**Hand-over after the visit: vibration robot for a science-kit brand**

The customer sells lesson kits online to schools and parents. They want a bristlebot: a small robot on a toothbrush head that creeps across a desk by its own vibration. Expected sales are 20,000 a year. Users are pupils of 14 and over, with a teacher present. It is not sold as a toy.

Pupils finish the build themselves in one lesson. They get ten minutes and have no tools, soldering iron or wet glue. The result should be known at once as the head of a present-day toothbrush, colours and soft parts included, because the shop's pictures rely on that.

What it must do:

- Run on 1.5 V, from a battery that any supermarket sells, for 15 minutes in all.
- Cover 300 mm of smooth desk in 10 seconds. It needn't steer or go straight.
- Stay on its bristles while it runs, and stand still on a desk lid tilted 10° any way.
- Start and stop by hand. It must not run or drain its battery in the post.
- Still start reliably after 200 starts and stops. "It worked once" is the customer's commonest reason for a return.
- Survive a fall of 750 mm from a desk. Parts may come off if they go back on by hand.

Each finished robot goes back into a pocket in the kit's tray, 50 mm long, 18 mm wide and 35 mm high. The kit's weight limit in the post leaves 10 g at most for the robot with its battery.

It is used in dry classrooms. How it is driven, held together and made is open, and so is the choice of suppliers.

---

**What has to shake, and how hard**

300 mm in 10 s is 30 mm/s. A small vibration motor turns at about 9,000 rpm, or 150 times a second, so each turn must gain 0.2 mm. If all the bristles lean 15° the same way, the head moves about 1/tan 15° = 3.7 times as far along as it sinks. A dip of 0.06 mm a turn is then enough. The bristles grip as they are pressed down and slip as they lift. Their tips point to the nose, so the robot travels neck first.

To unload the bristles, the shaking force must exceed the robot's weight, which is 0.08 N at an expected 8 g. Too much force throws it on its side. I order the motor with an unbalance of 0.24 g mm: 0.24×10⁻⁶ kg m × (942 rad/s)² = 0.21 N, nearly three times the weight. The usual tungsten weight is some two and a half times as dense as iron. In the same shape it would give about 0.5 N, so I specify plated sintered iron. I estimate that the robot starts to topple above 0.3 g mm, which only a trial on a desk can confirm.

**Battery and layout**

An AAA cell gives 1.5 V, but at about 11 g it breaks the 10 g limit alone. A lithium coin cell gives 3 V. An LR44 alkaline button cell weighs 2 g and measures 11.6 × 5.4 mm, so I take that.

A flat coin motor would be lower, but its shaft stands upright and its force lies level, so it hardly changes the load on the bristles. A cylindrical motor with a level shaft does. Laid across the head it is 17.4 mm from the weight to the face of the end cap, which leaves 0.6 mm of the 18 mm pocket for terminals and wires. So it lies lengthwise on the centre line, with the weight over the nose and the cell behind it as a counterbalance.

The cell could lie flat. That would lower the centre of mass by about 0.7 mm, but one contact would have to go underneath, between cell and head. Standing on its rim, the cell offers both faces to two mirrored springs and slides out toward the neck. I accept the height: its top is 28.8 mm above the floor.

**The motor**

I buy a coreless pager motor, 6 mm across and 5 mm over its flats, complete with bracket, terminals and weight. It is rated 1.3 V and 70 mA. Turning the weight against gravity takes 0.24 g mm × 9.81 m/s² = 0.0024 mN m, against about 0.09 mN m at stall, so it starts from any angle. The front sleeve bearing carries 0.21 × 14.6/11.8 = 0.26 N. On 0.8 × 0.9 mm that is 0.4 MPa, which is little for oiled sintered bronze.

**Head and bristles**

Sawing heads off finished brushes needs no mould, but it wastes 20,000 handles a year and gives me neither the common lean nor a place for the cell. I mould the head in polypropylene, 40.2 mm long with its stub of neck, 14.5 mm wide and 5.6 mm thick. It lies aslant in the mould, so that the pins for all 51 tuft holes draw with the core.

Each hole is 1.6 mm across and 3 mm deep. A tufting machine folds 20 nylon filaments of 0.2 mm round a nickel silver anchor and drives both home. The anchor is 1.9 mm long and bites into the wall at both ends. The tips are trimmed level, 11 mm below the head.

The soft parts are one shot of TPE over the head: a band on each flank with five fingers, joined by a bridge across the back. The bridge lets one gate feed both bands, and the tape hides the scar. The fingers end 1.1 mm above the floor, so they don't drag.

**Holding the motor without tools**

Liquid glues hold poorly on polypropylene, and the brief rules them out anyway. Double-sided PE foam tape, 1 mm thick, is cut on a steel-rule die to suit the flat of the head's back: 8.4 mm wide along the middle, 5.0 mm at the front and 5.4 mm at the rear. At an even 11.4 mm its edges would reach almost 3 mm past the flat near the rear, over the rounding, and hold little there. As cut, they pass it by about half a millimetre at most. The pupil peels the liner and presses the motor down. The thickness matters: the weight's radius of 2.5 mm equals the motor's half height, so the tape alone gives the weight its 1.0 mm of air over the head. For the same reason the tape starts 4.0 mm behind the nose, 0.8 mm behind the weight.

The motor's flat touches about 2.8 × 12 mm of tape. The shake acts 9 mm ahead of the middle of that patch. Pull and tilt together give 0.21/34 + 1.9/67 ≈ 0.035 N/mm² at the front edge. That is modest for foam tape, but its hold on this plastic has to be tested.

**Contacts that survive 200 starts**

Pulling the cell out is the switch. Each lead is 0.5 mm wire, bent in 0.85 mm further than it sits. I estimate its rate at 0.46 N/mm, so it presses with 0.39 N on a cell 5.4 mm thick and 0.30 N on one of 5.0 mm. The shake on the cell is its share of the mass, 2/8 × 0.21 = 0.05 N.

The wire works hardest just above the solder, where the contact force twists it on a lever of 11 mm and bends it on one of 3 mm. Together they count as √(3² + 0.75 × 11²) = 10 mm of bending: 0.39 N × 10 mm / 0.0123 mm³, or a little over 300 MPa. Soft copper would take a set there and lose its grip. Phosphor bronze spring wire yields at about 550 MPa. The foot is pressed flat and lies in a cup on the motor's terminal, which places the lead and keeps it from turning. Two tangs moulded into the end cap carry the load, so the brush pin doesn't. I have to order the motor with these terminals.

A hollow 0.4 mm deep in the head's back, lined by the tape, places the cell on the centre line. About 20 mm² of its rim sticks there. When the tack wears off, friction from the leads is still about 2 × 0.30 × 0.2 = 0.12 N, twice the shake.

There is no board, cable or fuse. The cell's internal resistance of about 4 ohms limits a short to 0.4 A.

**Order of building**

The factory moulds the head, adds the rubber, tufts and trims it and sticks the tape on. The leads are soldered to the motor with a hand iron, one at a time. The pupil presses the motor on, with its front level with the tape's and its leads astride the seat, then slides the cell in from the neck, down a slope of about 30°. The robot runs at once. A flat cell is changed the same way.

**Check against the brief**

- Pocket of 50 × 18 × 35 mm: met as drawn. The robot is about 42 × 14.5 × 29 mm, slanted bristle tips included.
- 10 g: met as drawn, at an estimated 8 g.
- 1.5 V from a common battery: met with one LR44.
- 15 minutes: to be tested. It takes 70 mA × 0.25 h = 18 mAh of a nominal 120 mAh, but button cells give far less than their rating at this current.
- 300 mm in 10 s: to be tested. I expect 55 to 75 mm/s, on a curving path. At 70 mA the cell's own 4 ohms leave the motor about 1.2 V, a little under its rating, so the trial must use real cells.
- Staying upright while running: to be tested.
- Standing at 10°: to be tested. The bristles reach about 4 mm to each side and the centre of mass is about 16.8 mm up, so on stiff bristles it tips at atan(4/16.8) = 13°. Bending bristles take some of that margin, and to stay put it needs a friction of tan 10° = 0.18 on the lid.
- Start and stop by hand, no drain in the post: met as drawn, by pulling the cell, which travels outside the robot. Once a cover shuts the cell in, a switch outside it has to do this instead.
- 200 starts: to be tested, for tape tack and contact wear. The leads stay below yield on paper.
- 750 mm fall: to be tested. The cell will probably jump out and goes back by hand. A lead may be bent, and the spinning weight is unguarded and overhangs the nose by 0.8 mm. If the trial bends a lead or the motor's shaft, that part needs a guard, since pupils can't put it right by hand.
- Ten minutes, no tools: to be tried with a class. There are three moves.
- Toothbrush look: met in form, with green plastic, blue rubber, and white and teal tufts.

Some weak spots remain. The need to shut the cell in is missed: it lies bare and can be swallowed, so the rules on access to button cells need checking before sale, even for this age group. Before release it needs a cover that stays shut in the fall and opens by hand only with two separate movements made at once, and a switch outside it. The cover's latch and the switch's contacts have still to be worked out. With both in place, the outside size, the weight and the 13° at which the robot tips have to be worked out again, and the 200 starts tested on the switch as well. The model has neither the cover nor the switch yet. The tape's open areas stay sticky and gather dust.

design.py (build123d, millimetres) builds the pieces and their assembly, and ends with product, the parts list, where each made piece names the folder of its shop programs. Its other words: bodies: what moves as one, the first standing still; joins: how the copies of a body hold; joints: a tree, each at 0 in the pose drawn; flexible: thin and springy; rolls: how it runs on the floor; order: each copy with the way it comes from, and how far; show: about six seconds of the product at work; along: threaded on before the wire is fixed; in_place: wound, tied or threaded where it sits; yearly: how many are made in a year; spec: the ratings, loads, sizes and flows of such a product; drives: what moves each axis.

FILE: design.py
"""A toothbrush head that carries a pager motor and a button cell."""

import functools
import itertools
from math import asin, cos, degrees, radians, sin, sqrt, tan

from build123d import *


# Head. Its origin is the tip of the nose, on the underside.
BRISTLE_HEIGHT = 11.0
HEAD_T = 5.6
HEAD_HALF = 7.25
WIDEST_X = 17.2
NOSE_R = 5.1
FLANK_DRAFT = 6.0
BACK_R = 1.9
RIM_R = 0.3
DRAFT = 1.0
BAND_FROM, BAND_TO = 8.8, 29.9
NECK = [  # x, half width, underside, back, radius below, radius above
    (31.8, 4.6, 0.0, HEAD_T, 0.4, 2.0),
    (34.2, 3.9, 0.3, 6.0, 0.7, 2.1),
    (36.6, 3.45, 1.1, 6.8, 1.1, 2.2),
    (38.6, 3.35, 1.9, 7.6, 1.4, 2.2),
    (40.6, 3.35, 2.6, 8.3, 1.6, 2.2),
]
HEAD_LENGTH = 40.2
SEAT_DEPTH = 0.4  # a hollow under the tape that takes the cell's rim

# Rubber bands and their fingers: one shot
BAND_T = 1.8
BRIDGE_X, BRIDGE_W, BRIDGE_T, BRIDGE_DRAFT = 20.5, 3.0, 1.0, 20.0  # under the tape, it feeds and keys both bands
FINGER_X, FINGER_PITCH = 9.45, 4.6
FINGER_Y = (5.05, 5.65, 5.8, 5.4, 4.35)
FINGER_LENGTH = 9.9
FINGER_ROOT_D, FINGER_TIP_D = 2.3, 1.8

# Tufts. They bend a little with each shake, grip the floor going down and slip going up.
LEAN = 15.0
HOLE_D, HOLE_DEPTH, HOLE_DRAFT, HOLE_R = 1.6, 3.0, 0.6, 0.3
STRAND_ROOT_D, STRAND_TIP_D = 0.44, 0.58
STRAND_ROOTS = [(0.0, 0.36), (0.43, 0.36), (0.22, 0.53)]  # a quarter of the tuft
STRAND_TIPS = [(0.0, 0.43), (0.8, 0.43), (0.4, 0.68)]
NOSE_STRAND_TIPS = [(0.0, 0.43), (0.8, 0.45), (0.4, 0.92)]
ROW_X, ROW_PITCH = 2.5, 2.3
ROWS = [  # count, pitch and filament of each row from the nose on
    (3, 2.5, "nose"), (4, 2.5, "nose"), (4, 2.4, "nose"), (3, 2.7, "teal"), (4, 2.1, "teal"),
    (4, 2.2, "white"), (4, 2.4, "teal"), (4, 2.4, "white"), (4, 2.4, "teal"), (4, 2.15, "white"),
    (4, 2.05, "teal"), (3, 2.1, "teal"), (3, 2.05, "white"), (3, 2.4, "white"),
]
ANCHOR_T, ANCHOR_H, ANCHOR_L = 0.25, 1.4, 1.9  # 0.3 longer than its hole is wide
ANCHOR_TURN = 30.0  # so that the cuts of neighbours miss each other
ANCHOR_GRIP = 0.08  # what the plastic gives without being cut
TUFT_PACKING = 0.01
FOLD = 0.7  # depth of the tuft's fold behind its anchor

# Tape
TAPE_T, TAPE_W = 1.0, 8.4
TAPE_FROM, TAPE_TO = 4.0, 31.2
TAPE_NOSE_W = 5.0
TAPE_WIDE = (6.2, 20.7)  # where the full width starts and ends: the tape narrows with the flat of the back
TAPE_R = 0.5
TAPE_TAB = 1.1  # as wide as the cell is thick: it lines the rest of the seat and marks it

# Motor, bought complete with bracket, terminals and weight. The origin of its parts is on the axis, in the front face of the case.
MOTOR_X = 3.9
CASE_D, CASE_FLATS, CASE_L, CASE_WALL = 6.0, 5.0, 12.0, 0.25
BOSS_D, BOSS_H = 3.4, 0.15
CASE_CORNER_R, CASE_EDGE_R = 0.8, 0.3
SHAFT_D = 0.8
BEARING_PLAY, SHAFT_PAST = 0.03, 0.2
TUBE_D, TUBE_BORE, TUBE_NOSE, TUBE_L = 2.0, 1.1, 0.4, 8.7
TUBE_FLANGE_D, TUBE_FLANGE_T = 3.0, 0.6
SLEEVE_D, SLEEVE_L = 1.5, 0.9
MAGNET_D, MAGNET_L = 3.4, 7.6
COIL_D, COIL_BORE, COIL_FROM = 4.2, 3.7, 1.2
WASHER_D, WASHER_T, END_PLAY = 1.5, 0.1, 0.1
SUPPORT_T = 0.9
COMMUTATOR_D, COMMUTATOR_CORE_D, COMMUTATOR_L, COMMUTATOR_GAP = 1.3, 1.1, 1.5, 0.08
RISER, RISER_T = (1.5, 0.3), 0.1
BRUSH_T, BRUSH_W, BRUSH_L, BRUSH_PRESS = 0.06, 0.6, 2.6, 0.03
CAP_T = 0.7
CAP_PLUG, CAP_WALL, CAP_BOSS_D, CAP_BOSS_H = 1.6, 0.35, 2.2, 0.4
PIN_D = 0.5

# The motor's bracket
SHEET_T, BEND_R = 0.25, 0.25
BRACKET_TOP, BRACKET_W = 3.5, 4.5
BRACKET_FROM, BRACKET_TO = 0.25, 12.3
STOP_ANGLE, STOP_END_R = 26.0, 2.3
WRAP_FROM, WRAP_TO = 39.0, -25.0
WAIST, LIP_ANGLE = 0.6, 50.0
NOTCH_X, NOTCH_BACK = 9.9, 0.1
TONGUE_W, TONGUE_END_Z = 1.5, 1.7
RECESS_X, RECESS_L, RECESS_W = 4.5, 1.7, 1.1
RECESS_FLOOR_R, RECESS_RIM_R = 0.15, 0.6
WELD_X, WELD_D, WELD_DEPTH = 6.6, 1.5, 0.15
NUGGET_D, WELD_RUN_W, WELD_RUN_L = 0.8, 0.5, 1.4

# The motor's terminals
TERMINAL_T, TERMINAL_W, TERMINAL_Y = 0.2, 1.2, 2.1
TERMINAL_FOOT, TERMINAL_BELOW, TERMINAL_CORNER = 1.9, 1.5, 0.2
CUP_DEPTH, CUP_PLAY, CUP_CHAMFER = 0.3, 0.04, 0.1  # the solder cup takes a lead's flat foot
TANG_Z, TANG_L, TANG_ROOT_W, TANG_TIP_W = 0.75, 0.9, 0.4, 0.6  # two dovetails, moulded into the end cap

# The motor's weight: 0.35 g, 0.68 off the axis, so 0.24 g mm. At 9000 rpm it shakes with 0.21 N, nearly three times what
# the robot weighs. Above 0.3 g mm the robot hops onto its side, so under the plating is sintered iron, not tungsten
WEIGHT_R, WEIGHT_L, WEIGHT_HUB_R = 2.5, 4.0, 1.35
WEIGHT_FACE, WEIGHT_CORNER_R, WEIGHT_CHAMFER = 0.3, 0.3, 0.1
WEIGHT_GAP, WEIGHT_ANGLE = 0.7, 122.0

# Cell: its six parts together have the sizes of IEC 60086 LR44. Their origin is the middle of the positive face.
CELL_D, CELL_T = 11.6, 5.4
CAN_WALL, CAN_H, CAN_R, CAN_MOUTH_D = 0.25, 5.1, 0.7, 9.9
LID_D, LID_R = 8.9, 0.15
CROWN_D, CROWN_R = 8.3, 0.3
LID_SKIRT_Z, LID_HEM_H, LID_HEM_R = 2.7, 1.0, 0.3
CATHODE_TOP, SEPARATOR_T = 2.1, 0.2
CELL_X = 29.5  # down in its seat and square on the centre line, where the robot is hardest to tip
CELL_WAY_IN = 30.0  # it slides in from the neck, down this slope

# Leads: a mirrored pair of spring wires. The corners are the far one's, in the frame of the product.
WIRE_D, WIRE_BEND_R = 0.5, 2.0
FOOT_L, FOOT_W, FOOT_T, FOOT_RUN_OUT = 2.0, 1.96 * WIRE_D, 0.4 * WIRE_D, 1.2 * WIRE_D  # pressed flat
LEAD_KNEE_Z = 22.0
LEAD_ARCH = [(18.6, TERMINAL_Y, 26.0), (23.6, 3.3, 25.5)]
LEAD_CONTACT = (28.0, 2.8, 25.0)
LEAD_FLARE = (1.6, 1.5, 0.8)  # from the contact to the tip: the cell's lead-in
# Each lead is bent in further than it sits, by 0.85 at the contact, so that the free gap is 3.7. At 0.46 N/mm it presses with
# 0.30 N on a cell 5.0 thick and 0.39 N on one of 5.4; the shake on the cell is 0.055 N. The wire is at 305 MPa, and yields at 550.
LEAD_SET = 12.0  # degrees
SOLDER_R, SOLDER_L, SOLDER_OFF, SOLDER_Z = 0.85, 3.8, 0.4, 20.0
TINNING, TINNED_SHARE = 0.04, 0.6
SOLDER_TAIL, SOLDER_TAIL_R = [(17.4, -TERMINAL_Y, 22.3), (19.2, -TERMINAL_Y, 24.7)], (0.45, 0.2)

# Worked out
BACK_Z = BRISTLE_HEIGHT + HEAD_T
DECK_Z = BACK_Z + TAPE_T
AXIS_Z = DECK_Z + CASE_FLATS / 2
FLANK_R = ((WIDEST_X - NOSE_R) ** 2 + HEAD_HALF**2 - NOSE_R**2) / (2 * (HEAD_HALF - NOSE_R))
FINGERS = [(FINGER_X + k * FINGER_PITCH, y) for k, y in enumerate(FINGER_Y)]
TUFTS = [(ROW_X + row * ROW_PITCH, (k - (count - 1) / 2) * pitch, colour)
         for row, (count, pitch, colour) in enumerate(ROWS) for k in range(count)]
CAP_FACE = CASE_L + CAP_T
SUPPORT_X = TUBE_L + WASHER_T + END_PLAY / 2
COMMUTATOR_X = SUPPORT_X + SUPPORT_T
REAR_SLEEVE_X = COMMUTATOR_X + COMMUTATOR_L + WASHER_T + END_PLAY / 2
BRUSH_X = CASE_L - CAP_PLUG
RECESS_DEPTH = BRACKET_TOP - SHEET_T - CASE_FLATS / 2
ALONG_X = (Align.MIN, Align.CENTER)
HEAD = Location((0, 0, BRISTLE_HEIGHT))
ANCHOR = Location((0, 0, HOLE_DEPTH - FOLD - ANCHOR_H / 2), (0, 0, ANCHOR_TURN))  # in its hole
MOTOR = Location((MOTOR_X, 0, AXIS_Z))
CELL = Location((CELL_X, 0, DECK_Z + CELL_D / 2 - SEAT_DEPTH), (90, 0, 0)) * Pos(0, 0, -CELL_T / 2)
TERMINALS = {side: Pos(CAP_FACE, side * TERMINAL_Y, 0) for side in (-1, 1)}  # on the motor
TERMINAL_FACE = MOTOR_X + CAP_FACE + TERMINAL_T


def half_width(x):
    """Half the width of the head's underside, along its flank."""
    return HEAD_HALF - FLANK_R + sqrt(FLANK_R**2 - (x - WIDEST_X) ** 2)


@functools.cache
def brush_skin():
    """The outside of head and bands together, from the nose to behind the bands."""
    turn = asin((WIDEST_X - NOSE_R) / (FLANK_R - NOSE_R))
    blend = (NOSE_R - NOSE_R * sin(turn), NOSE_R * cos(turn))
    end = (BAND_TO + 2, half_width(BAND_TO + 2))
    with BuildPart() as skin:
        with BuildSketch():
            with BuildLine():
                ThreePointArc((blend[0], -blend[1]), (0, 0), blend)
                for side in (1, -1):
                    ThreePointArc((blend[0], side * blend[1]), (WIDEST_X, side * HEAD_HALF), (end[0], side * end[1]))
                Line(end, (end[0], -end[1]))
            make_face()
        extrude(amount=HEAD_T, dir=(0, 0, 1))
        draft(skin.faces().filter_by(GeomType.CYLINDER), Plane.XY, FLANK_DRAFT)
        for level, radius in ((-1, BACK_R), (0, RIM_R)):
            fillet(skin.faces().sort_by(Axis.Z)[level].edges().filter_by(GeomType.CIRCLE), radius)
        split(bisect_by=Plane.YZ.offset(BAND_TO), keep=Keep.BOTTOM)
    return skin.part


@functools.cache
def band_room():
    """The room that the far band takes out of the head's flank."""
    stations = (BAND_FROM, WIDEST_X, BAND_TO + 1)
    with BuildPart() as room:
        with BuildSketch():
            with BuildLine():
                inner = ThreePointArc(*[(x, half_width(x) - BAND_T) for x in stations])
                Polyline(inner @ 1, (stations[-1], 2 * HEAD_HALF), (BAND_FROM, 2 * HEAD_HALF), inner @ 0)
            make_face()
        extrude(amount=HEAD_T, dir=(0, 0, 1))
        draft(room.faces().filter_by(Axis.Z, reverse=True), Plane.XY, -DRAFT)
    return room.part


def bridge_room():
    """The channel across the head's back, from one band to the other."""
    with BuildPart(mode=Mode.PRIVATE) as room:
        with BuildSketch(Plane.XZ):
            with Locations((BRIDGE_X, HEAD_T)):
                Trapezoid(BRIDGE_W, BRIDGE_T, 90 - BRIDGE_DRAFT, rotation=180, align=(Align.CENTER, Align.MIN))
        extrude(amount=HEAD_HALF, both=True)
    return room.part


def seat_room():
    """The cell's can with the tape's thickness round it. Its hollow in the head's back places the cell both ways."""
    return HEAD.inverse() * CELL * cell_round(CELL_D + 2 * TAPE_T, -TAPE_T, CAN_H + TAPE_T, CAN_R + TAPE_T, CAN_R + TAPE_T)


def neck_section(x, half, under, back, r_under, r_back):
    with BuildSketch(Plane.YZ.offset(x)) as section:
        top = half - (back - under) * tan(radians(FLANK_DRAFT))
        Polygon((-half, under), (half, under), (top, back), (-top, back), align=None)
        fillet(section.vertices().group_by(Axis.Y)[0], r_under)
        fillet(section.vertices().group_by(Axis.Y)[-1], r_back)
    return section.sketch


@functools.cache
def head_body():
    """The head without its tuft holes."""
    skin, room, bridge, seat = brush_skin(), band_room(), bridge_room(), seat_room()
    sections = [neck_section(*row) for row in [(BAND_TO, half_width(BAND_TO), 0, HEAD_T, RIM_R, BACK_R), *NECK]]
    with BuildPart() as head:
        add(skin)
        add(room, mode=Mode.SUBTRACT)
        mirror(room, about=Plane.XZ, mode=Mode.SUBTRACT)
        loft(sections)
        split(bisect_by=Plane((HEAD_LENGTH, 0, NECK[-1][2]), z_dir=(1, 0, tan(radians(2 * DRAFT)))), keep=Keep.BOTTOM)
        add([bridge, seat], mode=Mode.SUBTRACT)
    return head.part


def tuft_place(x, y):
    """A hole's mouth, with z running up the hole."""
    return Location((x, y, 0), (0, LEAN, 0))


def tuft_hole():
    """The pin that forms a hole, from 1 below its mouth."""
    taper = tan(radians(HOLE_DRAFT))
    with BuildPart(mode=Mode.PRIVATE) as pin:
        with Locations((0, 0, (HOLE_DEPTH - 1) / 2)):
            Cone(HOLE_D / 2 + taper, HOLE_D / 2 - HOLE_DEPTH * taper, HOLE_DEPTH + 1)
        fillet(pin.faces().sort_by(Axis.Z)[-1].edges(), HOLE_R)
    return pin.part


def make_head(fitted=True):
    """Moulded with plain holes. Each anchor cuts its own two slots as it is driven home."""
    body, hole = head_body(), tuft_hole()
    with BuildPart() as room:
        add(hole)
        if fitted:
            with Locations(ANCHOR * Pos(0, 0, ANCHOR_H / 2)):
                Box(ANCHOR_L - ANCHOR_GRIP, ANCHOR_T - ANCHOR_GRIP, HOLE_DEPTH, align=(Align.CENTER, Align.CENTER, Align.MAX))
    with BuildPart() as head:
        add(body)
        with Locations(*[tuft_place(x, y) for x, y, _ in TUFTS]):
            add(room.part, mode=Mode.SUBTRACT)
    return head.part


def make_bands():
    """A band with five fingers on each flank, and the bridge between them."""
    skin, room, bridge = brush_skin(), band_room(), bridge_room()
    tip = FINGER_TIP_D / 2
    with BuildPart() as finger:
        with BuildSketch(Plane.XZ):
            with BuildLine():
                flank = Line((FINGER_ROOT_D / 2, 0), (tip, tip - FINGER_LENGTH))
                TangentArc(flank @ 1, (0, -FINGER_LENGTH), tangent=(0, -1))
                Polyline((0, -FINGER_LENGTH), (0, 0), flank @ 0)
            make_face()
        revolve(axis=Axis.Z)
    with BuildPart() as bands:
        add(room)
        mirror(about=Plane.XZ)
        add(bridge)
        add(skin, mode=Mode.INTERSECT)
        with Locations(*[(x, side * y) for x, y in FINGERS for side in (1, -1)]):
            add(finger.part)
    return bands.part


def make_tuft(tips=STRAND_TIPS):
    """Twenty filaments folded round their anchor, with their forty tips trimmed to the floor."""
    floor = Plane(tuft_place(0, 0).inverse() * Location((0, 0, -BRISTLE_HEIGHT)))
    mouth, end = HOLE_D / 2 * tan(radians(LEAN)), -BRISTLE_HEIGHT / cos(radians(LEAN)) - 0.4
    with BuildPart() as tuft:
        with BuildSketch(Plane.XY.offset(mouth)):
            Circle(HOLE_D / 2 + TUFT_PACKING)
        extrude(amount=HOLE_DEPTH - mouth, taper=HOLE_DRAFT)
        fillet(tuft.faces().sort_by(Axis.Z)[-1].edges(), HOLE_R)
        with Locations(ANCHOR):
            Box(ANCHOR_L, ANCHOR_T, ANCHOR_H, mode=Mode.SUBTRACT)
        for (x0, y0), (x1, y1) in zip(STRAND_ROOTS, tips):
            for sx, sy in itertools.product((1, -1) if x0 else (1,), (1, -1)):
                root, tip = Vector(sx * x0, sy * y0, mouth + 0.1), Vector(sx * x1, sy * y1, end)
                with Locations(Plane((root + tip) / 2, z_dir=root - tip)):
                    Cone(STRAND_TIP_D / 2, STRAND_ROOT_D / 2, (root - tip).length)
        split(bisect_by=floor, keep=Keep.TOP)
    return tuft.part


def make_nose_tuft():
    return make_tuft(NOSE_STRAND_TIPS)


def make_anchor():
    with BuildPart() as anchor:
        with BuildSketch(Plane.XZ):
            Rectangle(ANCHOR_L, ANCHOR_H)
        extrude(amount=ANCHOR_T / 2, both=True)
    return anchor.part


def tape_outline():
    length = TAPE_TO - TAPE_FROM
    side = [(0, TAPE_NOSE_W / 2), *[(x, TAPE_W / 2) for x in TAPE_WIDE], (length, CELL_T / 2), (length + TAPE_TAB, CELL_T / 2)]
    return [(x, -y) for x, y in side] + side[::-1]


def make_tape():
    """Drawn flat, as it is cut. The cell presses it into the head's seat, where it sticks to 20 mm2 of the rim"""
    with BuildPart() as tape:
        with BuildSketch() as outline:
            Polygon(*tape_outline(), align=None)
            fillet(outline.vertices(), TAPE_R)
        extrude(amount=TAPE_T)
    return tape.part


def bracket_line():
    """The middle of the sheet on one side, (y, z): shoulder, knee, start and end of the wrap, waist, edge of the lip."""
    r, wall = (CASE_D + SHEET_T) / 2, (BRACKET_W - SHEET_T) / 2
    a, b, lip = radians(WRAP_FROM), radians(WRAP_TO), radians(LIP_ANGLE)
    waist = (r * cos(b) + WAIST * sin(b), r * sin(b) - WAIST * cos(b))
    edge_z = -CASE_FLATS / 2 + SHEET_T / 2 * sin(lip)
    return [(wall, BRACKET_TOP - SHEET_T / 2), (wall, (r - wall * cos(a)) / sin(a)), (r * cos(a), r * sin(a)),
            (r * cos(b), r * sin(b)), waist, (waist[0] + (waist[1] - edge_z) * tan(lip), edge_z)]


def make_bracket():
    """A clip round the motor, with two stops before the case, a tongue behind the end cap and a spot weld on each side."""
    shoulder, knee, wrap_from, wrap_to, waist, edge = bracket_line()
    middle_r, wrap_r, under_top = BEND_R + SHEET_T / 2, (CASE_D + SHEET_T) / 2, BRACKET_TOP - SHEET_T
    with BuildPart(mode=Mode.PRIVATE) as dents:
        with BuildSketch(Plane.XZ):
            with Locations((WELD_X, 0)):
                Circle(WELD_D / 2)
                Rectangle(WELD_RUN_W, WELD_RUN_L, align=(Align.CENTER, Align.MAX))
                Circle(NUGGET_D / 2, mode=Mode.SUBTRACT)
        extrude(amount=CASE_D, both=True)
        ring(CASE_D + 2 * (SHEET_T - WELD_DEPTH), 0, 0, CASE_L, Mode.SUBTRACT)
    with BuildPart() as bracket:
        with BuildSketch(Plane.YZ.offset(BRACKET_FROM)):
            with BuildLine():
                FilletPolyline((0, shoulder[1]), shoulder, knee, wrap_from, radius=middle_r)
                ThreePointArc(wrap_from, (wrap_r, 0), wrap_to)
                FilletPolyline(wrap_to, waist, edge, radius=middle_r)
            trace(line_width=SHEET_T)
        extrude(amount=BRACKET_TO - BRACKET_FROM)
        a = radians(WRAP_FROM)
        notch = Plane((NOTCH_X, wrap_from[0] - NOTCH_BACK * sin(a), wrap_from[1] + NOTCH_BACK * cos(a)), x_dir=(1, 0, 0), z_dir=(0, -sin(a), cos(a)))
        with Locations(notch):
            Box(CASE_L, 2 * CASE_D, CASE_D, align=(Align.MIN, Align.CENTER, Align.MIN), mode=Mode.SUBTRACT)
        with BuildSketch(Plane.XY.rotated((-STOP_ANGLE / 2, 0, 0))):
            with BuildLine():
                FilletPolyline((BRACKET_FROM + 1, wrap_r), (-SHEET_T / 2, wrap_r), (-SHEET_T / 2, STOP_END_R), radius=middle_r)
            trace(line_width=SHEET_T)
        revolve(axis=Axis.X, revolution_arc=STOP_ANGLE)
        mirror(about=Plane.XZ)
        with BuildSketch(Plane.XZ):
            with BuildLine():
                fold = CAP_FACE + SHEET_T / 2
                FilletPolyline((NOTCH_X, shoulder[1]), (fold, shoulder[1]), (fold, TONGUE_END_Z), radius=middle_r)
            trace(line_width=SHEET_T)
        extrude(amount=TONGUE_W / 2, both=True)
        for level, mode in ((under_top, Mode.ADD), (BRACKET_TOP, Mode.SUBTRACT)):  # the recess seats on the case
            with BuildSketch(Plane.XY.offset(level)):
                with Locations((RECESS_X, 0)):
                    RectangleRounded(RECESS_L + 2 * RECESS_DEPTH, RECESS_W + 2 * RECESS_DEPTH, RECESS_RIM_R)
            with BuildSketch(Plane.XY.offset(level - RECESS_DEPTH)):
                with Locations((RECESS_X, 0)):
                    RectangleRounded(RECESS_L, RECESS_W, RECESS_FLOOR_R)
            loft(mode=mode)
        add(dents.part, mode=Mode.SUBTRACT)
    return bracket.part


@functools.cache
def make_terminal():
    """Its origin is the brush pin's hole, on the face that lies against the end cap. The tangs carry the lead's load, not the pin."""
    top, r, cup_w = BRACKET_TOP - TERMINAL_T / 2, 1.5 * TERMINAL_T, FOOT_W + CUP_PLAY
    upright = (Align.CENTER, Align.MIN)
    with BuildPart() as terminal:
        with BuildSketch(Plane.XZ):
            with BuildLine():
                FilletPolyline((TERMINAL_T / 2, -TERMINAL_BELOW), (TERMINAL_T / 2, top), (TERMINAL_T - TERMINAL_FOOT, top), radius=r)
            trace(line_width=TERMINAL_T)
        extrude(amount=TERMINAL_W / 2, both=True)
        fillet(terminal.edges().filter_by(Axis.Z).group_by(Axis.X)[0], TERMINAL_CORNER)
        with BuildSketch(Plane.YZ) as cup:
            with Locations((0, -TERMINAL_BELOW - TERMINAL_T)):
                Rectangle(cup_w + 2 * TERMINAL_T, FOOT_L + TERMINAL_T, align=upright)
            fillet(cup.vertices().group_by(Axis.Y)[0], TERMINAL_CORNER)
        extrude(amount=TERMINAL_T + CUP_DEPTH)
        with BuildSketch(Plane.YZ.offset(TERMINAL_T)):
            with Locations((0, -TERMINAL_BELOW)):
                Rectangle(cup_w, FOOT_L, align=upright)
        extrude(amount=CUP_DEPTH, mode=Mode.SUBTRACT)
        rim = terminal.faces().sort_by(Axis.X)[-1].edges().filter_by(Axis.Z)
        chamfer([edge for edge in rim if abs(edge.center().Y) < (cup_w + TERMINAL_T) / 2], CUP_CHAMFER)
        with BuildSketch(Plane.XY.offset(-TANG_Z), Plane.XY.offset(TANG_Z)):
            Polygon((0, -TANG_ROOT_W / 2), (0, TANG_ROOT_W / 2), (-TANG_L, TANG_TIP_W / 2), (-TANG_L, -TANG_TIP_W / 2), align=None)
        extrude(amount=TERMINAL_T / 2, both=True)
        ring(PIN_D, 0, 0, TERMINAL_T, Mode.SUBTRACT)
    return terminal.part


def weight_section():
    """Half a disc with a hub; the heavy side is -z."""
    with BuildSketch(Plane.YZ, mode=Mode.PRIVATE) as section:
        Circle(WEIGHT_R)
        split(bisect_by=Plane.XZ.offset(-WEIGHT_FACE), keep=Keep.TOP)
        Circle(WEIGHT_HUB_R)
        fillet([v for v in section.vertices() if abs(v.Y - WEIGHT_FACE) < 1e-6], WEIGHT_CORNER_R)
    return section.sketch


def make_weight():
    with BuildPart() as weight:
        extrude(weight_section(), amount=WEIGHT_L)
        ring(SHAFT_D, 0, 0, WEIGHT_L, Mode.SUBTRACT)
        chamfer(weight.faces().filter_by(Axis.X).edges(), WEIGHT_CHAMFER)
    return weight.part


def lead_foot(side):
    """The end of a lead, on the floor of its terminal's cup."""
    return Vector(TERMINAL_FACE + WIRE_D / 2, side * TERMINAL_Y, AXIS_Z - TERMINAL_BELOW)


def lead_corners(side):
    """The corners of a lead from its foot to its tip. Side -1 goes to the negative cap, 1 to the positive can."""
    foot, contact = lead_foot(1), Vector(LEAD_CONTACT)
    corners = [foot, Vector(foot.X, foot.Y, LEAD_KNEE_Z), *map(Vector, LEAD_ARCH), contact, contact + Vector(LEAD_FLARE)]
    return [Vector(x, side * y, z) for x, y, z in (corner - foot for corner in corners)]


def wire_path(corners):
    """Straights between the corners, joined by bends of one radius."""
    with BuildLine(mode=Mode.PRIVATE) as path:
        start = corners[0]
        for before, corner, after in zip(corners, corners[1:], corners[2:]):
            into, out = (corner - before).normalized(), (after - corner).normalized()
            back = WIRE_BEND_R * tan(radians(into.get_angle(out) / 2))
            Line(start, corner - into * back)
            start = corner + out * back
            TangentArc(corner - into * back, start, tangent=into)
        Line(start, corners[-1])
    return path.wire()


def wire(corners, d):
    """The round part of a lead, above its foot."""
    start = FOOT_L + FOOT_RUN_OUT
    path = wire_path([Vector(0, 0, start), *corners[1:]])
    with BuildPart(mode=Mode.PRIVATE) as rod:
        with BuildSketch(Plane.XY.offset(start)):
            Circle(d / 2)
        sweep(path=path)
    return rod.part


@functools.cache
def make_positive_lead():
    """The flat foot lies flush with the wire's back, in the terminal's cup, which places the lead and keeps it from turning."""
    round_part = wire(lead_corners(1), WIRE_D)
    with BuildPart() as lead:
        with BuildSketch(Plane.XY.offset(FOOT_L)) as flat:
            with Locations((-WIRE_D / 2, 0)):
                SlotOverall(FOOT_W, FOOT_T, rotation=90, align=(Align.CENTER, Align.MAX))
        with BuildSketch(Plane.XY.offset(FOOT_L + FOOT_RUN_OUT)):
            Circle(WIRE_D / 2)
        loft()
        extrude(flat.sketch, amount=-FOOT_L)
        add(round_part)
    return lead.part


def make_negative_lead():
    positive = make_positive_lead()
    with BuildPart() as lead:
        mirror(positive, about=Plane.XZ)
    return lead.part


def solder_joint(side, lead):
    """A bead on the terminal, and the tinning that runs from it over the lead's arch."""
    foot, corners = lead_foot(side), lead_corners(side)
    tinned = wire([*corners[:3], corners[2] + (corners[3] - corners[2]) * TINNED_SHARE], WIRE_D + 2 * TINNING)
    terminal = Pos(-foot) * MOTOR * TERMINALS[side] * make_terminal()
    with BuildPart() as solder:
        middle = Vector(TERMINAL_FACE + SOLDER_OFF, side * TERMINAL_Y, SOLDER_Z) - foot
        with BuildSketch(Plane(middle, x_dir=(1, 0, 0), z_dir=(0, -1, 0))):
            Ellipse(SOLDER_R, SOLDER_L / 2)
            split(bisect_by=Plane.YZ)
        revolve(axis=Axis(middle, (0, 0, 1)))
        add(tinned)
        if side < 0:
            root, end = (Vector(point) - foot for point in SOLDER_TAIL)
            with Locations(Plane((root + end) / 2, z_dir=end - root)):
                Cone(*SOLDER_TAIL_R, (end - root).length)
        split(bisect_by=Plane.YZ.offset(-WIRE_D / 2 + 0.01), keep=Keep.TOP)
        add(terminal, mode=Mode.SUBTRACT)
        add(lead, mode=Mode.SUBTRACT)
    return solder.part


def make_negative_solder():
    return solder_joint(-1, make_negative_lead())


def make_positive_solder():
    return solder_joint(1, make_positive_lead())


def ring(outer, bore, start, length, mode=Mode.ADD):
    """A disc or tube on the motor's axis."""
    with BuildSketch(Plane.YZ.offset(start), mode=Mode.PRIVATE) as section:
        Circle(outer / 2)
        if bore:
            Circle(bore / 2, mode=Mode.SUBTRACT)
    extrude(section.sketch, amount=length, mode=mode)


def case_section(x, inset=0.0):
    with BuildSketch(Plane.YZ.offset(x), mode=Mode.PRIVATE) as section:
        Circle(CASE_D / 2 - inset)
        Rectangle(CASE_D, CASE_FLATS - 2 * inset, mode=Mode.INTERSECT)
        fillet(section.vertices(), CASE_CORNER_R - inset)
    return section.sketch


def make_motor_case():
    with BuildPart() as case:
        extrude(case_section(0), amount=CASE_L)
        fillet(case.faces().sort_by(Axis.X)[0].edges(), CASE_EDGE_R)
        ring(BOSS_D, 0, -BOSS_H, BOSS_H)
        fillet(case.faces().sort_by(Axis.X)[0].edges(), 0.1)
        extrude(case_section(CASE_WALL, CASE_WALL), amount=CASE_L, mode=Mode.SUBTRACT)
        ring(TUBE_D, 0, -BOSS_H, CASE_L, Mode.SUBTRACT)
    return case.part


def make_bearing_tube():
    with BuildPart() as tube:
        ring(TUBE_D, TUBE_BORE, -TUBE_NOSE, TUBE_NOSE + TUBE_L)
        ring(TUBE_FLANGE_D, TUBE_BORE, CASE_WALL, TUBE_FLANGE_T)
        ring(SLEEVE_D, 0, -TUBE_NOSE, SLEEVE_L, Mode.SUBTRACT)
        chamfer(tube.faces().sort_by(Axis.X)[0].outer_wire().edges(), 0.1)
    return tube.part


def make_sleeve():
    with BuildPart() as sleeve:
        ring(SLEEVE_D, SHAFT_D + BEARING_PLAY, 0, SLEEVE_L)
        chamfer(sleeve.edges().filter_by(GeomType.CIRCLE), 0.05)
    return sleeve.part


def make_magnet():
    with BuildPart() as magnet:
        ring(MAGNET_D, TUBE_D, CASE_WALL + TUBE_FLANGE_T, MAGNET_L)
    return magnet.part


def make_shaft():
    front = -WEIGHT_GAP - WEIGHT_L
    with BuildPart() as shaft:
        ring(SHAFT_D, 0, front, REAR_SLEEVE_X + SLEEVE_L + SHAFT_PAST - front)
        chamfer(shaft.faces().sort_by(Axis.X)[0].edges(), 0.1)
        fillet(shaft.faces().sort_by(Axis.X)[-1].edges(), 0.3)
    return shaft.part


def make_coil():
    with BuildPart() as coil:
        ring(COIL_D, COIL_BORE, COIL_FROM, COMMUTATOR_X - COIL_FROM)
    return coil.part


def make_coil_support():
    with BuildPart() as support:
        ring(COIL_BORE, SHAFT_D, SUPPORT_X, SUPPORT_T)
    return support.part


def make_commutator():
    """Three segments on a moulded core, each with a riser to a tap of the coil."""
    with BuildPart() as commutator:
        with BuildSketch(Plane.YZ.offset(COMMUTATOR_X)):
            Circle(COMMUTATOR_D / 2)
            Circle(SHAFT_D / 2, mode=Mode.SUBTRACT)
            with PolarLocations(COMMUTATOR_CORE_D / 2, 3, start_angle=60):
                Rectangle(COMMUTATOR_D, COMMUTATOR_GAP, align=ALONG_X, mode=Mode.SUBTRACT)
        extrude(amount=COMMUTATOR_L)
        with BuildSketch(Plane.YZ.offset(COMMUTATOR_X)):
            with PolarLocations(COMMUTATOR_CORE_D / 2, 3):
                Rectangle(*RISER, align=ALONG_X)
        extrude(amount=RISER_T)
    return commutator.part


def make_brush():
    """A leaf that lies on the commutator, and its pin through the end cap."""
    slope = degrees(asin(((COMMUTATOR_D + BRUSH_T) / 2 - BRUSH_PRESS) / TERMINAL_Y))
    with BuildPart() as brush:
        with BuildSketch(Plane.YZ.offset(BRUSH_X)):
            with Locations((TERMINAL_Y, 0)):
                Circle(PIN_D / 2)
        extrude(amount=CAP_FACE + TERMINAL_T - BRUSH_X)
        with BuildSketch(Plane.YZ.offset(BRUSH_X)):
            with Locations(Location((TERMINAL_Y, 0), 180 - slope)):
                Rectangle(BRUSH_L, BRUSH_T, align=ALONG_X)
        extrude(amount=BRUSH_W)
    return brush.part


def make_end_cap():
    plug, terminal = CASE_L - CAP_PLUG, make_terminal()
    with BuildPart() as cap:
        extrude(case_section(CASE_L), amount=CAP_T)
        extrude(case_section(plug, CASE_WALL), amount=CAP_PLUG)
        ring(CAP_BOSS_D, 0, CAP_FACE, CAP_BOSS_H)
        chamfer(cap.faces().sort_by(Axis.X)[-1].edges(), 0.15)
        extrude(case_section(plug, CASE_WALL + CAP_WALL), amount=REAR_SLEEVE_X - plug, mode=Mode.SUBTRACT)
        ring(SLEEVE_D, 0, REAR_SLEEVE_X, SLEEVE_L, Mode.SUBTRACT)
        ring(TUBE_BORE, 0, REAR_SLEEVE_X, SLEEVE_L + SHAFT_PAST + END_PLAY / 2, Mode.SUBTRACT)
        with Locations(*TERMINALS.values()):
            add(terminal, mode=Mode.SUBTRACT)
        with BuildSketch(Plane.YZ.offset(plug)):
            with Locations((TERMINAL_Y, 0), (-TERMINAL_Y, 0)):
                Circle(PIN_D / 2)
        extrude(amount=CAP_PLUG + CAP_T, mode=Mode.SUBTRACT)
    return cap.part


def make_thrust_washer():
    with BuildPart() as washer:
        ring(WASHER_D, SHAFT_D + BEARING_PLAY, 0, WASHER_T)
    return washer.part


def cell_round(d, bottom, top, r_bottom=0.0, r_top=0.0):
    """A solid of the cell, on its axis, with rounded rims."""
    with BuildPart(mode=Mode.PRIVATE) as solid:
        with Locations((0, 0, (bottom + top) / 2)):
            Cylinder(d / 2, top - bottom)
        for level, radius in ((0, r_bottom), (-1, r_top)):
            if radius:
                fillet(solid.faces().sort_by(Axis.Z)[level].edges(), radius)
    return solid.part


def can_inside():
    r = CAN_R - CAN_WALL
    return cell_round(CELL_D - 2 * CAN_WALL, CAN_WALL, CAN_H - CAN_WALL, r, r)


def make_cell_can():
    with BuildPart() as can:
        add(cell_round(CELL_D, 0, CAN_H, CAN_R, CAN_R))
        add(can_inside(), mode=Mode.SUBTRACT)
        add(cell_round(CAN_MOUTH_D, CAN_H / 2, CELL_T), mode=Mode.SUBTRACT)
    return can.part


def cap_inside(bottom):
    with BuildPart(mode=Mode.PRIVATE) as room:
        add(cell_round(LID_D - 2 * CAN_WALL, bottom, CAN_H - CAN_WALL))
        add(cell_round(CROWN_D - 2 * CAN_WALL, bottom, CELL_T - CAN_WALL, 0, LID_R))
    return room.part


def make_cell_cap():
    """The crown, which is the negative contact, stands on a shoulder level with the can's rim."""
    with BuildPart() as cap:
        add(cell_round(CROWN_D, LID_SKIRT_Z, CELL_T, 0, CROWN_R))
        add(cell_round(LID_D, LID_SKIRT_Z, CAN_H, 0, LID_R))
        add(cell_round(CAN_MOUTH_D + CAN_WALL, LID_SKIRT_Z, LID_SKIRT_Z + LID_HEM_H, LID_HEM_R, LID_HEM_R))
        add(cap_inside(LID_SKIRT_Z), mode=Mode.SUBTRACT)
    return cap.part


def make_cell_gasket():
    cap = make_cell_cap()
    with BuildPart() as gasket:
        add(can_inside())
        add(cell_round(CAN_MOUTH_D, CAN_H / 2, CAN_H - 0.05))
        split(bisect_by=Plane.XY.offset(CATHODE_TOP + SEPARATOR_T), keep=Keep.TOP)
        add(cell_round(LID_D - 2 * CAN_WALL, 0, CELL_T), mode=Mode.SUBTRACT)
        add(cap, mode=Mode.SUBTRACT)
    return gasket.part


def make_cell_cathode():
    return cell_round(CELL_D - 2 * CAN_WALL, CAN_WALL, CATHODE_TOP, CAN_R - CAN_WALL)


def make_cell_separator():
    return cell_round(CELL_D - 2 * CAN_WALL, CATHODE_TOP, CATHODE_TOP + SEPARATOR_T)


def make_cell_anode():
    return cap_inside(CATHODE_TOP + SEPARATOR_T)


if __name__ == "__main__":
    tuft, nose_tuft, anchor, terminal = make_tuft(), make_nose_tuft(), make_anchor(), make_terminal()
    sleeve, washer, brush = make_sleeve(), make_thrust_washer(), make_brush()
    assembly = Compound(children=[
        HEAD * make_head(),  # Head-1
        HEAD * make_bands(),  # Bands-1
        *[HEAD * tuft_place(x, y) * nose_tuft for x, y, colour in TUFTS if colour == "nose"],  # Nose tuft
        *[HEAD * tuft_place(x, y) * tuft for x, y, colour in TUFTS if colour == "white"],  # White tuft
        *[HEAD * tuft_place(x, y) * tuft for x, y, colour in TUFTS if colour == "teal"],  # Teal tuft
        *[HEAD * tuft_place(x, y) * ANCHOR * anchor for x, y, _ in TUFTS],  # Anchor
        Location((TAPE_FROM, 0, BACK_Z)) * make_tape(),  # Tape-1
        MOTOR * make_bracket(),  # Bracket-1
        *[MOTOR * place * terminal for place in TERMINALS.values()],  # Terminal
        Location(lead_foot(-1)) * make_negative_lead(),  # Negative lead-1
        Location(lead_foot(1)) * make_positive_lead(),  # Positive lead-1
        Location(lead_foot(-1)) * make_negative_solder(),  # Negative solder-1
        Location(lead_foot(1)) * make_positive_solder(),  # Positive solder-1
        MOTOR * make_motor_case(),  # Motor case-1
        MOTOR * make_bearing_tube(),  # Motor bearing tube-1
        *[MOTOR * Pos(x, 0, 0) * sleeve for x in (-TUBE_NOSE, REAR_SLEEVE_X)],  # Motor sleeve bearing
        MOTOR * make_magnet(),  # Motor magnet-1
        MOTOR * make_end_cap(),  # Motor end cap-1
        *[MOTOR * Rot(angle, 0, 0) * brush for angle in (180, 0)],  # Motor brush
        MOTOR * make_shaft(),  # Motor shaft-1
        MOTOR * Pos(-WEIGHT_GAP - WEIGHT_L, 0, 0) * Rot(WEIGHT_ANGLE, 0, 0) * make_weight(),  # Motor weight-1
        MOTOR * make_coil(),  # Motor coil-1
        MOTOR * make_coil_support(),  # Motor coil support-1
        MOTOR * make_commutator(),  # Motor commutator-1
        *[MOTOR * Pos(x, 0, 0) * washer for x in (SUPPORT_X - WASHER_T, COMMUTATOR_X + COMMUTATOR_L)],  # Motor thrust washer
        CELL * make_cell_can(),  # Cell can-1
        CELL * make_cell_cap(),  # Cell cap-1
        CELL * make_cell_gasket(),  # Cell gasket-1
        CELL * make_cell_cathode(),  # Cell cathode-1
        CELL * make_cell_separator(),  # Cell separator-1
        CELL * make_cell_anode(),  # Cell anode-1
    ])

MOTOR_UNIT = "coreless DC pager motor 6 x 5 x 12 in its holder, with solder tags and iron weight of 0.24 g mm, 1.3 V 70 mA 9000 rpm"
CELL_UNIT = "LR44 alkaline button cell 1.5 V 120 mAh"
TUFT_STOCK = "brush filament PA6.12, 0.2 mm, in tufts"
LEAN_DOWN = list(-Plane(tuft_place(0, 0)).z_dir)
ALONG_ANCHOR = list(Plane(tuft_place(0, 0) * ANCHOR).x_dir)


def copies(name, count):
    return [f"{name}-{k + 1}" for k in range(count)]


def tufting(tuft, anchor):
    """One stroke of the tufting machine: it shears an anchor off the wire, folds the tuft round it and drives both home."""
    return [{"group": tuft.lower(), "steps": [{"put": [tuft]}, {"put": [anchor], "from": ALONG_ANCHOR, "travel": 3}]},
            {"put": ["@" + tuft.lower()], "from": LEAN_DOWN, "travel": 16}]


COLOURS = [colour for _, _, colour in TUFTS]
TUFT_COPIES = [f"{colour.title()} tuft-{COLOURS[:k + 1].count(colour)}" for k, colour in enumerate(COLOURS)]
ANCHORS = copies("Anchor", len(TUFTS))
STATOR = ["Motor case-1", "Motor bearing tube-1", *copies("Motor sleeve bearing", 2), "Motor magnet-1", "Motor end cap-1", *copies("Motor brush", 2),
          "Bracket-1", *copies("Terminal", 2)]
ROTOR = ["Motor shaft-1", "Motor weight-1", "Motor coil-1", "Motor coil support-1", "Motor commutator-1", *copies("Motor thrust washer", 2)]
CELL_PARTS = ["Cell can-1", "Cell cap-1", "Cell gasket-1", "Cell cathode-1", "Cell separator-1", "Cell anode-1"]

product = {
    "name": "Toothbrush head vibration robot",
    "yearly": 20000,
    "pieces": {
        "Head": {"folder": "head", "material": "PP", "finish": "#8fbb2c plastic"},  # translucent
        "Bands": {"folder": "bands", "material": "TPE", "finish": "#5fa3bf rubber"},
        "Nose tuft": {"bought": TUFT_STOCK + ", white", "material": "PA6", "finish": "#f4f4f2 plastic", "grams": 0.02, "flexible": True},
        "White tuft": {"bought": TUFT_STOCK + ", white", "material": "PA6", "finish": "#f4f4f2 plastic", "grams": 0.02, "flexible": True},
        "Teal tuft": {"bought": TUFT_STOCK + ", teal", "material": "PA6", "finish": "#17a596 plastic", "grams": 0.02, "flexible": True},
        "Anchor": {"folder": "anchor", "material": "nickel silver", "finish": "nickel silver"},
        "Tape": {"folder": "tape", "material": "foam", "finish": "#e6e4bf plastic"},  # PE foam, sticky on both faces
        "Negative lead": {"folder": "negative_lead", "material": "phosphor bronze", "finish": "#b8704a phosphor bronze", "flexible": True},
        "Positive lead": {"folder": "positive_lead", "material": "phosphor bronze", "finish": "#b8704a phosphor bronze", "flexible": True},
        "Negative solder": {"bought": "solder wire Sn99Cu1", "material": "tin", "finish": "tin", "grams": 0.03},
        "Positive solder": {"bought": "solder wire Sn99Cu1", "material": "tin", "finish": "tin", "grams": 0.03},
        "Bracket": {"bought": MOTOR_UNIT, "material": "stainless steel 304", "finish": "stainless steel", "grams": 0.38},
        "Terminal": {"bought": MOTOR_UNIT, "material": "brass C260", "finish": "tin", "grams": 0.018},
        "Motor case": {"bought": MOTOR_UNIT, "material": "steel DC01", "finish": "nickel", "grams": 0.46},
        "Motor bearing tube": {"bought": MOTOR_UNIT, "material": "brass C360", "finish": "brass", "grams": 0.19},
        "Motor sleeve bearing": {"bought": MOTOR_UNIT, "material": "sintered bronze", "finish": "bronze", "grams": 0.007},
        "Motor magnet": {"bought": MOTOR_UNIT, "material": "NdFeB", "finish": "nickel", "grams": 0.34},
        "Motor end cap": {"bought": MOTOR_UNIT, "material": "PPS-GF40", "finish": "black plastic", "grams": 0.06},  # bears soldering
        "Motor brush": {"bought": MOTOR_UNIT, "material": "phosphor bronze", "finish": "bronze", "grams": 0.005},
        "Motor shaft": {"bought": MOTOR_UNIT, "material": "stainless steel 420", "finish": "stainless steel", "grams": 0.067},
        "Motor weight": {"bought": MOTOR_UNIT, "material": "sintered steel", "finish": "nickel", "grams": 0.35},
        "Motor coil": {"bought": MOTOR_UNIT, "material": "copper", "finish": "copper", "grams": 0.16},
        "Motor coil support": {"bought": MOTOR_UNIT, "material": "PBT-GF30", "finish": "white plastic", "grams": 0.014},
        "Motor commutator": {"bought": MOTOR_UNIT, "material": "copper", "finish": "silver", "grams": 0.006},
        "Motor thrust washer": {"bought": MOTOR_UNIT, "material": "PET", "finish": "white plastic", "grams": 0.0002},
        "Cell can": {"bought": CELL_UNIT, "material": "steel DC01", "finish": "nickel", "grams": 0.55},
        "Cell cap": {"bought": CELL_UNIT, "material": "stainless steel 304", "finish": "nickel", "grams": 0.39},
        "Cell gasket": {"bought": CELL_UNIT, "material": "PA6", "finish": "#16222e plastic", "grams": 0.09},
        "Cell cathode": {"bought": CELL_UNIT, "material": "manganese dioxide", "finish": "black plastic", "grams": 0.53},
        "Cell separator": {"bought": CELL_UNIT, "material": "card", "finish": "white plastic", "grams": 0.02},
        "Cell anode": {"bought": CELL_UNIT, "material": "zinc", "finish": "grey plastic", "grams": 0.42},
    },
    "bodies": {"brush": ["Head-1"], "rotor": ROTOR},
    "joins": [
        ["Bands-1", "Head-1", "overmould"],
        *[[tuft, "Head-1", "press"] for tuft in TUFT_COPIES],  # packed in its hole, and kept there by its anchor
        *[[anchor, "Head-1", "press"] for anchor in ANCHORS],  # staked: the plastic closes behind its ends
        # "glue" is the tape's own pressure-sensitive adhesive, which never sets and can be peeled
        ["Tape-1", "Head-1", "glue"],
        ["Motor case-1", "Tape-1", "glue"],
        ["Cell can-1", "Tape-1", "glue"],  # tacked in its seat and pinched by the leads; a finger rolls it out toward the neck
        ["Negative lead-1", "Terminal-1", "solder"],
        ["Positive lead-1", "Terminal-2", "solder"],
        ["Negative solder-1", "Terminal-1", "solder"],
        ["Positive solder-1", "Terminal-2", "solder"],
    ],
    # The tufts bend a few tenths at their tips with each turn; that is no joint here
    "joints": [{"name": "motor", "type": "hinge", "on": "brush", "moves": "rotor", "at": [MOTOR_X, 0, AXIS_Z], "axis": [1, 0, 0]}],
    # One rail: the cell, 1.5 V, 70 mA running and 130 mA at stall. No driver, switch or sensor; pulling the cell is the stop.
    # No fuse: the cell's own 4 ohms limit a short to 0.4 A. The cell lies bare and can be swallowed: it still needs a cover, and a switch outside it.
    # Can (+), positive lead, terminal 2, brush 2, commutator, coil, brush 1, terminal 1, negative lead, cap (-).
    "drives": [{"joint": "motor", "by": ["Motor case-1", "Motor shaft-1"], "rated": 0.00003, "peak": 0.00009, "speed": 9000 * 6}],
    "order": [
        {"put": ["Head-1"]},
        {"put": ["Bands-1"], "in_place": "poured"},  # injected over the head as a second shot
        *[step for tuft, anchor in zip(TUFT_COPIES, ANCHORS) for step in tufting(tuft, anchor)],
        {"put": ["Tape-1"], "from": [0, 0, 1], "travel": 10},
        {"group": "drive", "steps": [
            {"put": STATOR + ROTOR},
            {"put": ["Negative lead-1"], "from": [1, 0, 0], "travel": 6},
            {"put": ["Negative solder-1"], "in_place": "poured"},
            {"put": ["Positive lead-1"], "from": [1, 0, 0], "travel": 6},
            {"put": ["Positive solder-1"], "in_place": "poured"},
        ]},
        {"put": ["@drive"], "from": [0, 0, 1], "travel": 15},  # its front level with the tape's, and its leads astride the seat
        {"put": CELL_PARTS, "from": [cos(radians(CELL_WAY_IN)), 0, sin(radians(CELL_WAY_IN))], "travel": 20},
    ],
    # It has no wheels and does not roll: it hops on its bristles, neck first, at some 55 to 75 mm/s
    "rolls": {"along": [1, 0, 0], "wheels": []},
    "show": [{"move": {"motor": 360}, "seconds": 1}, {"move": {"motor": 3600, "roll": 45}, "seconds": 5, "steady": True}],
    "spec": {"grams": 8, "size": [42, 14.5, 29], "volts": 1.5},
}
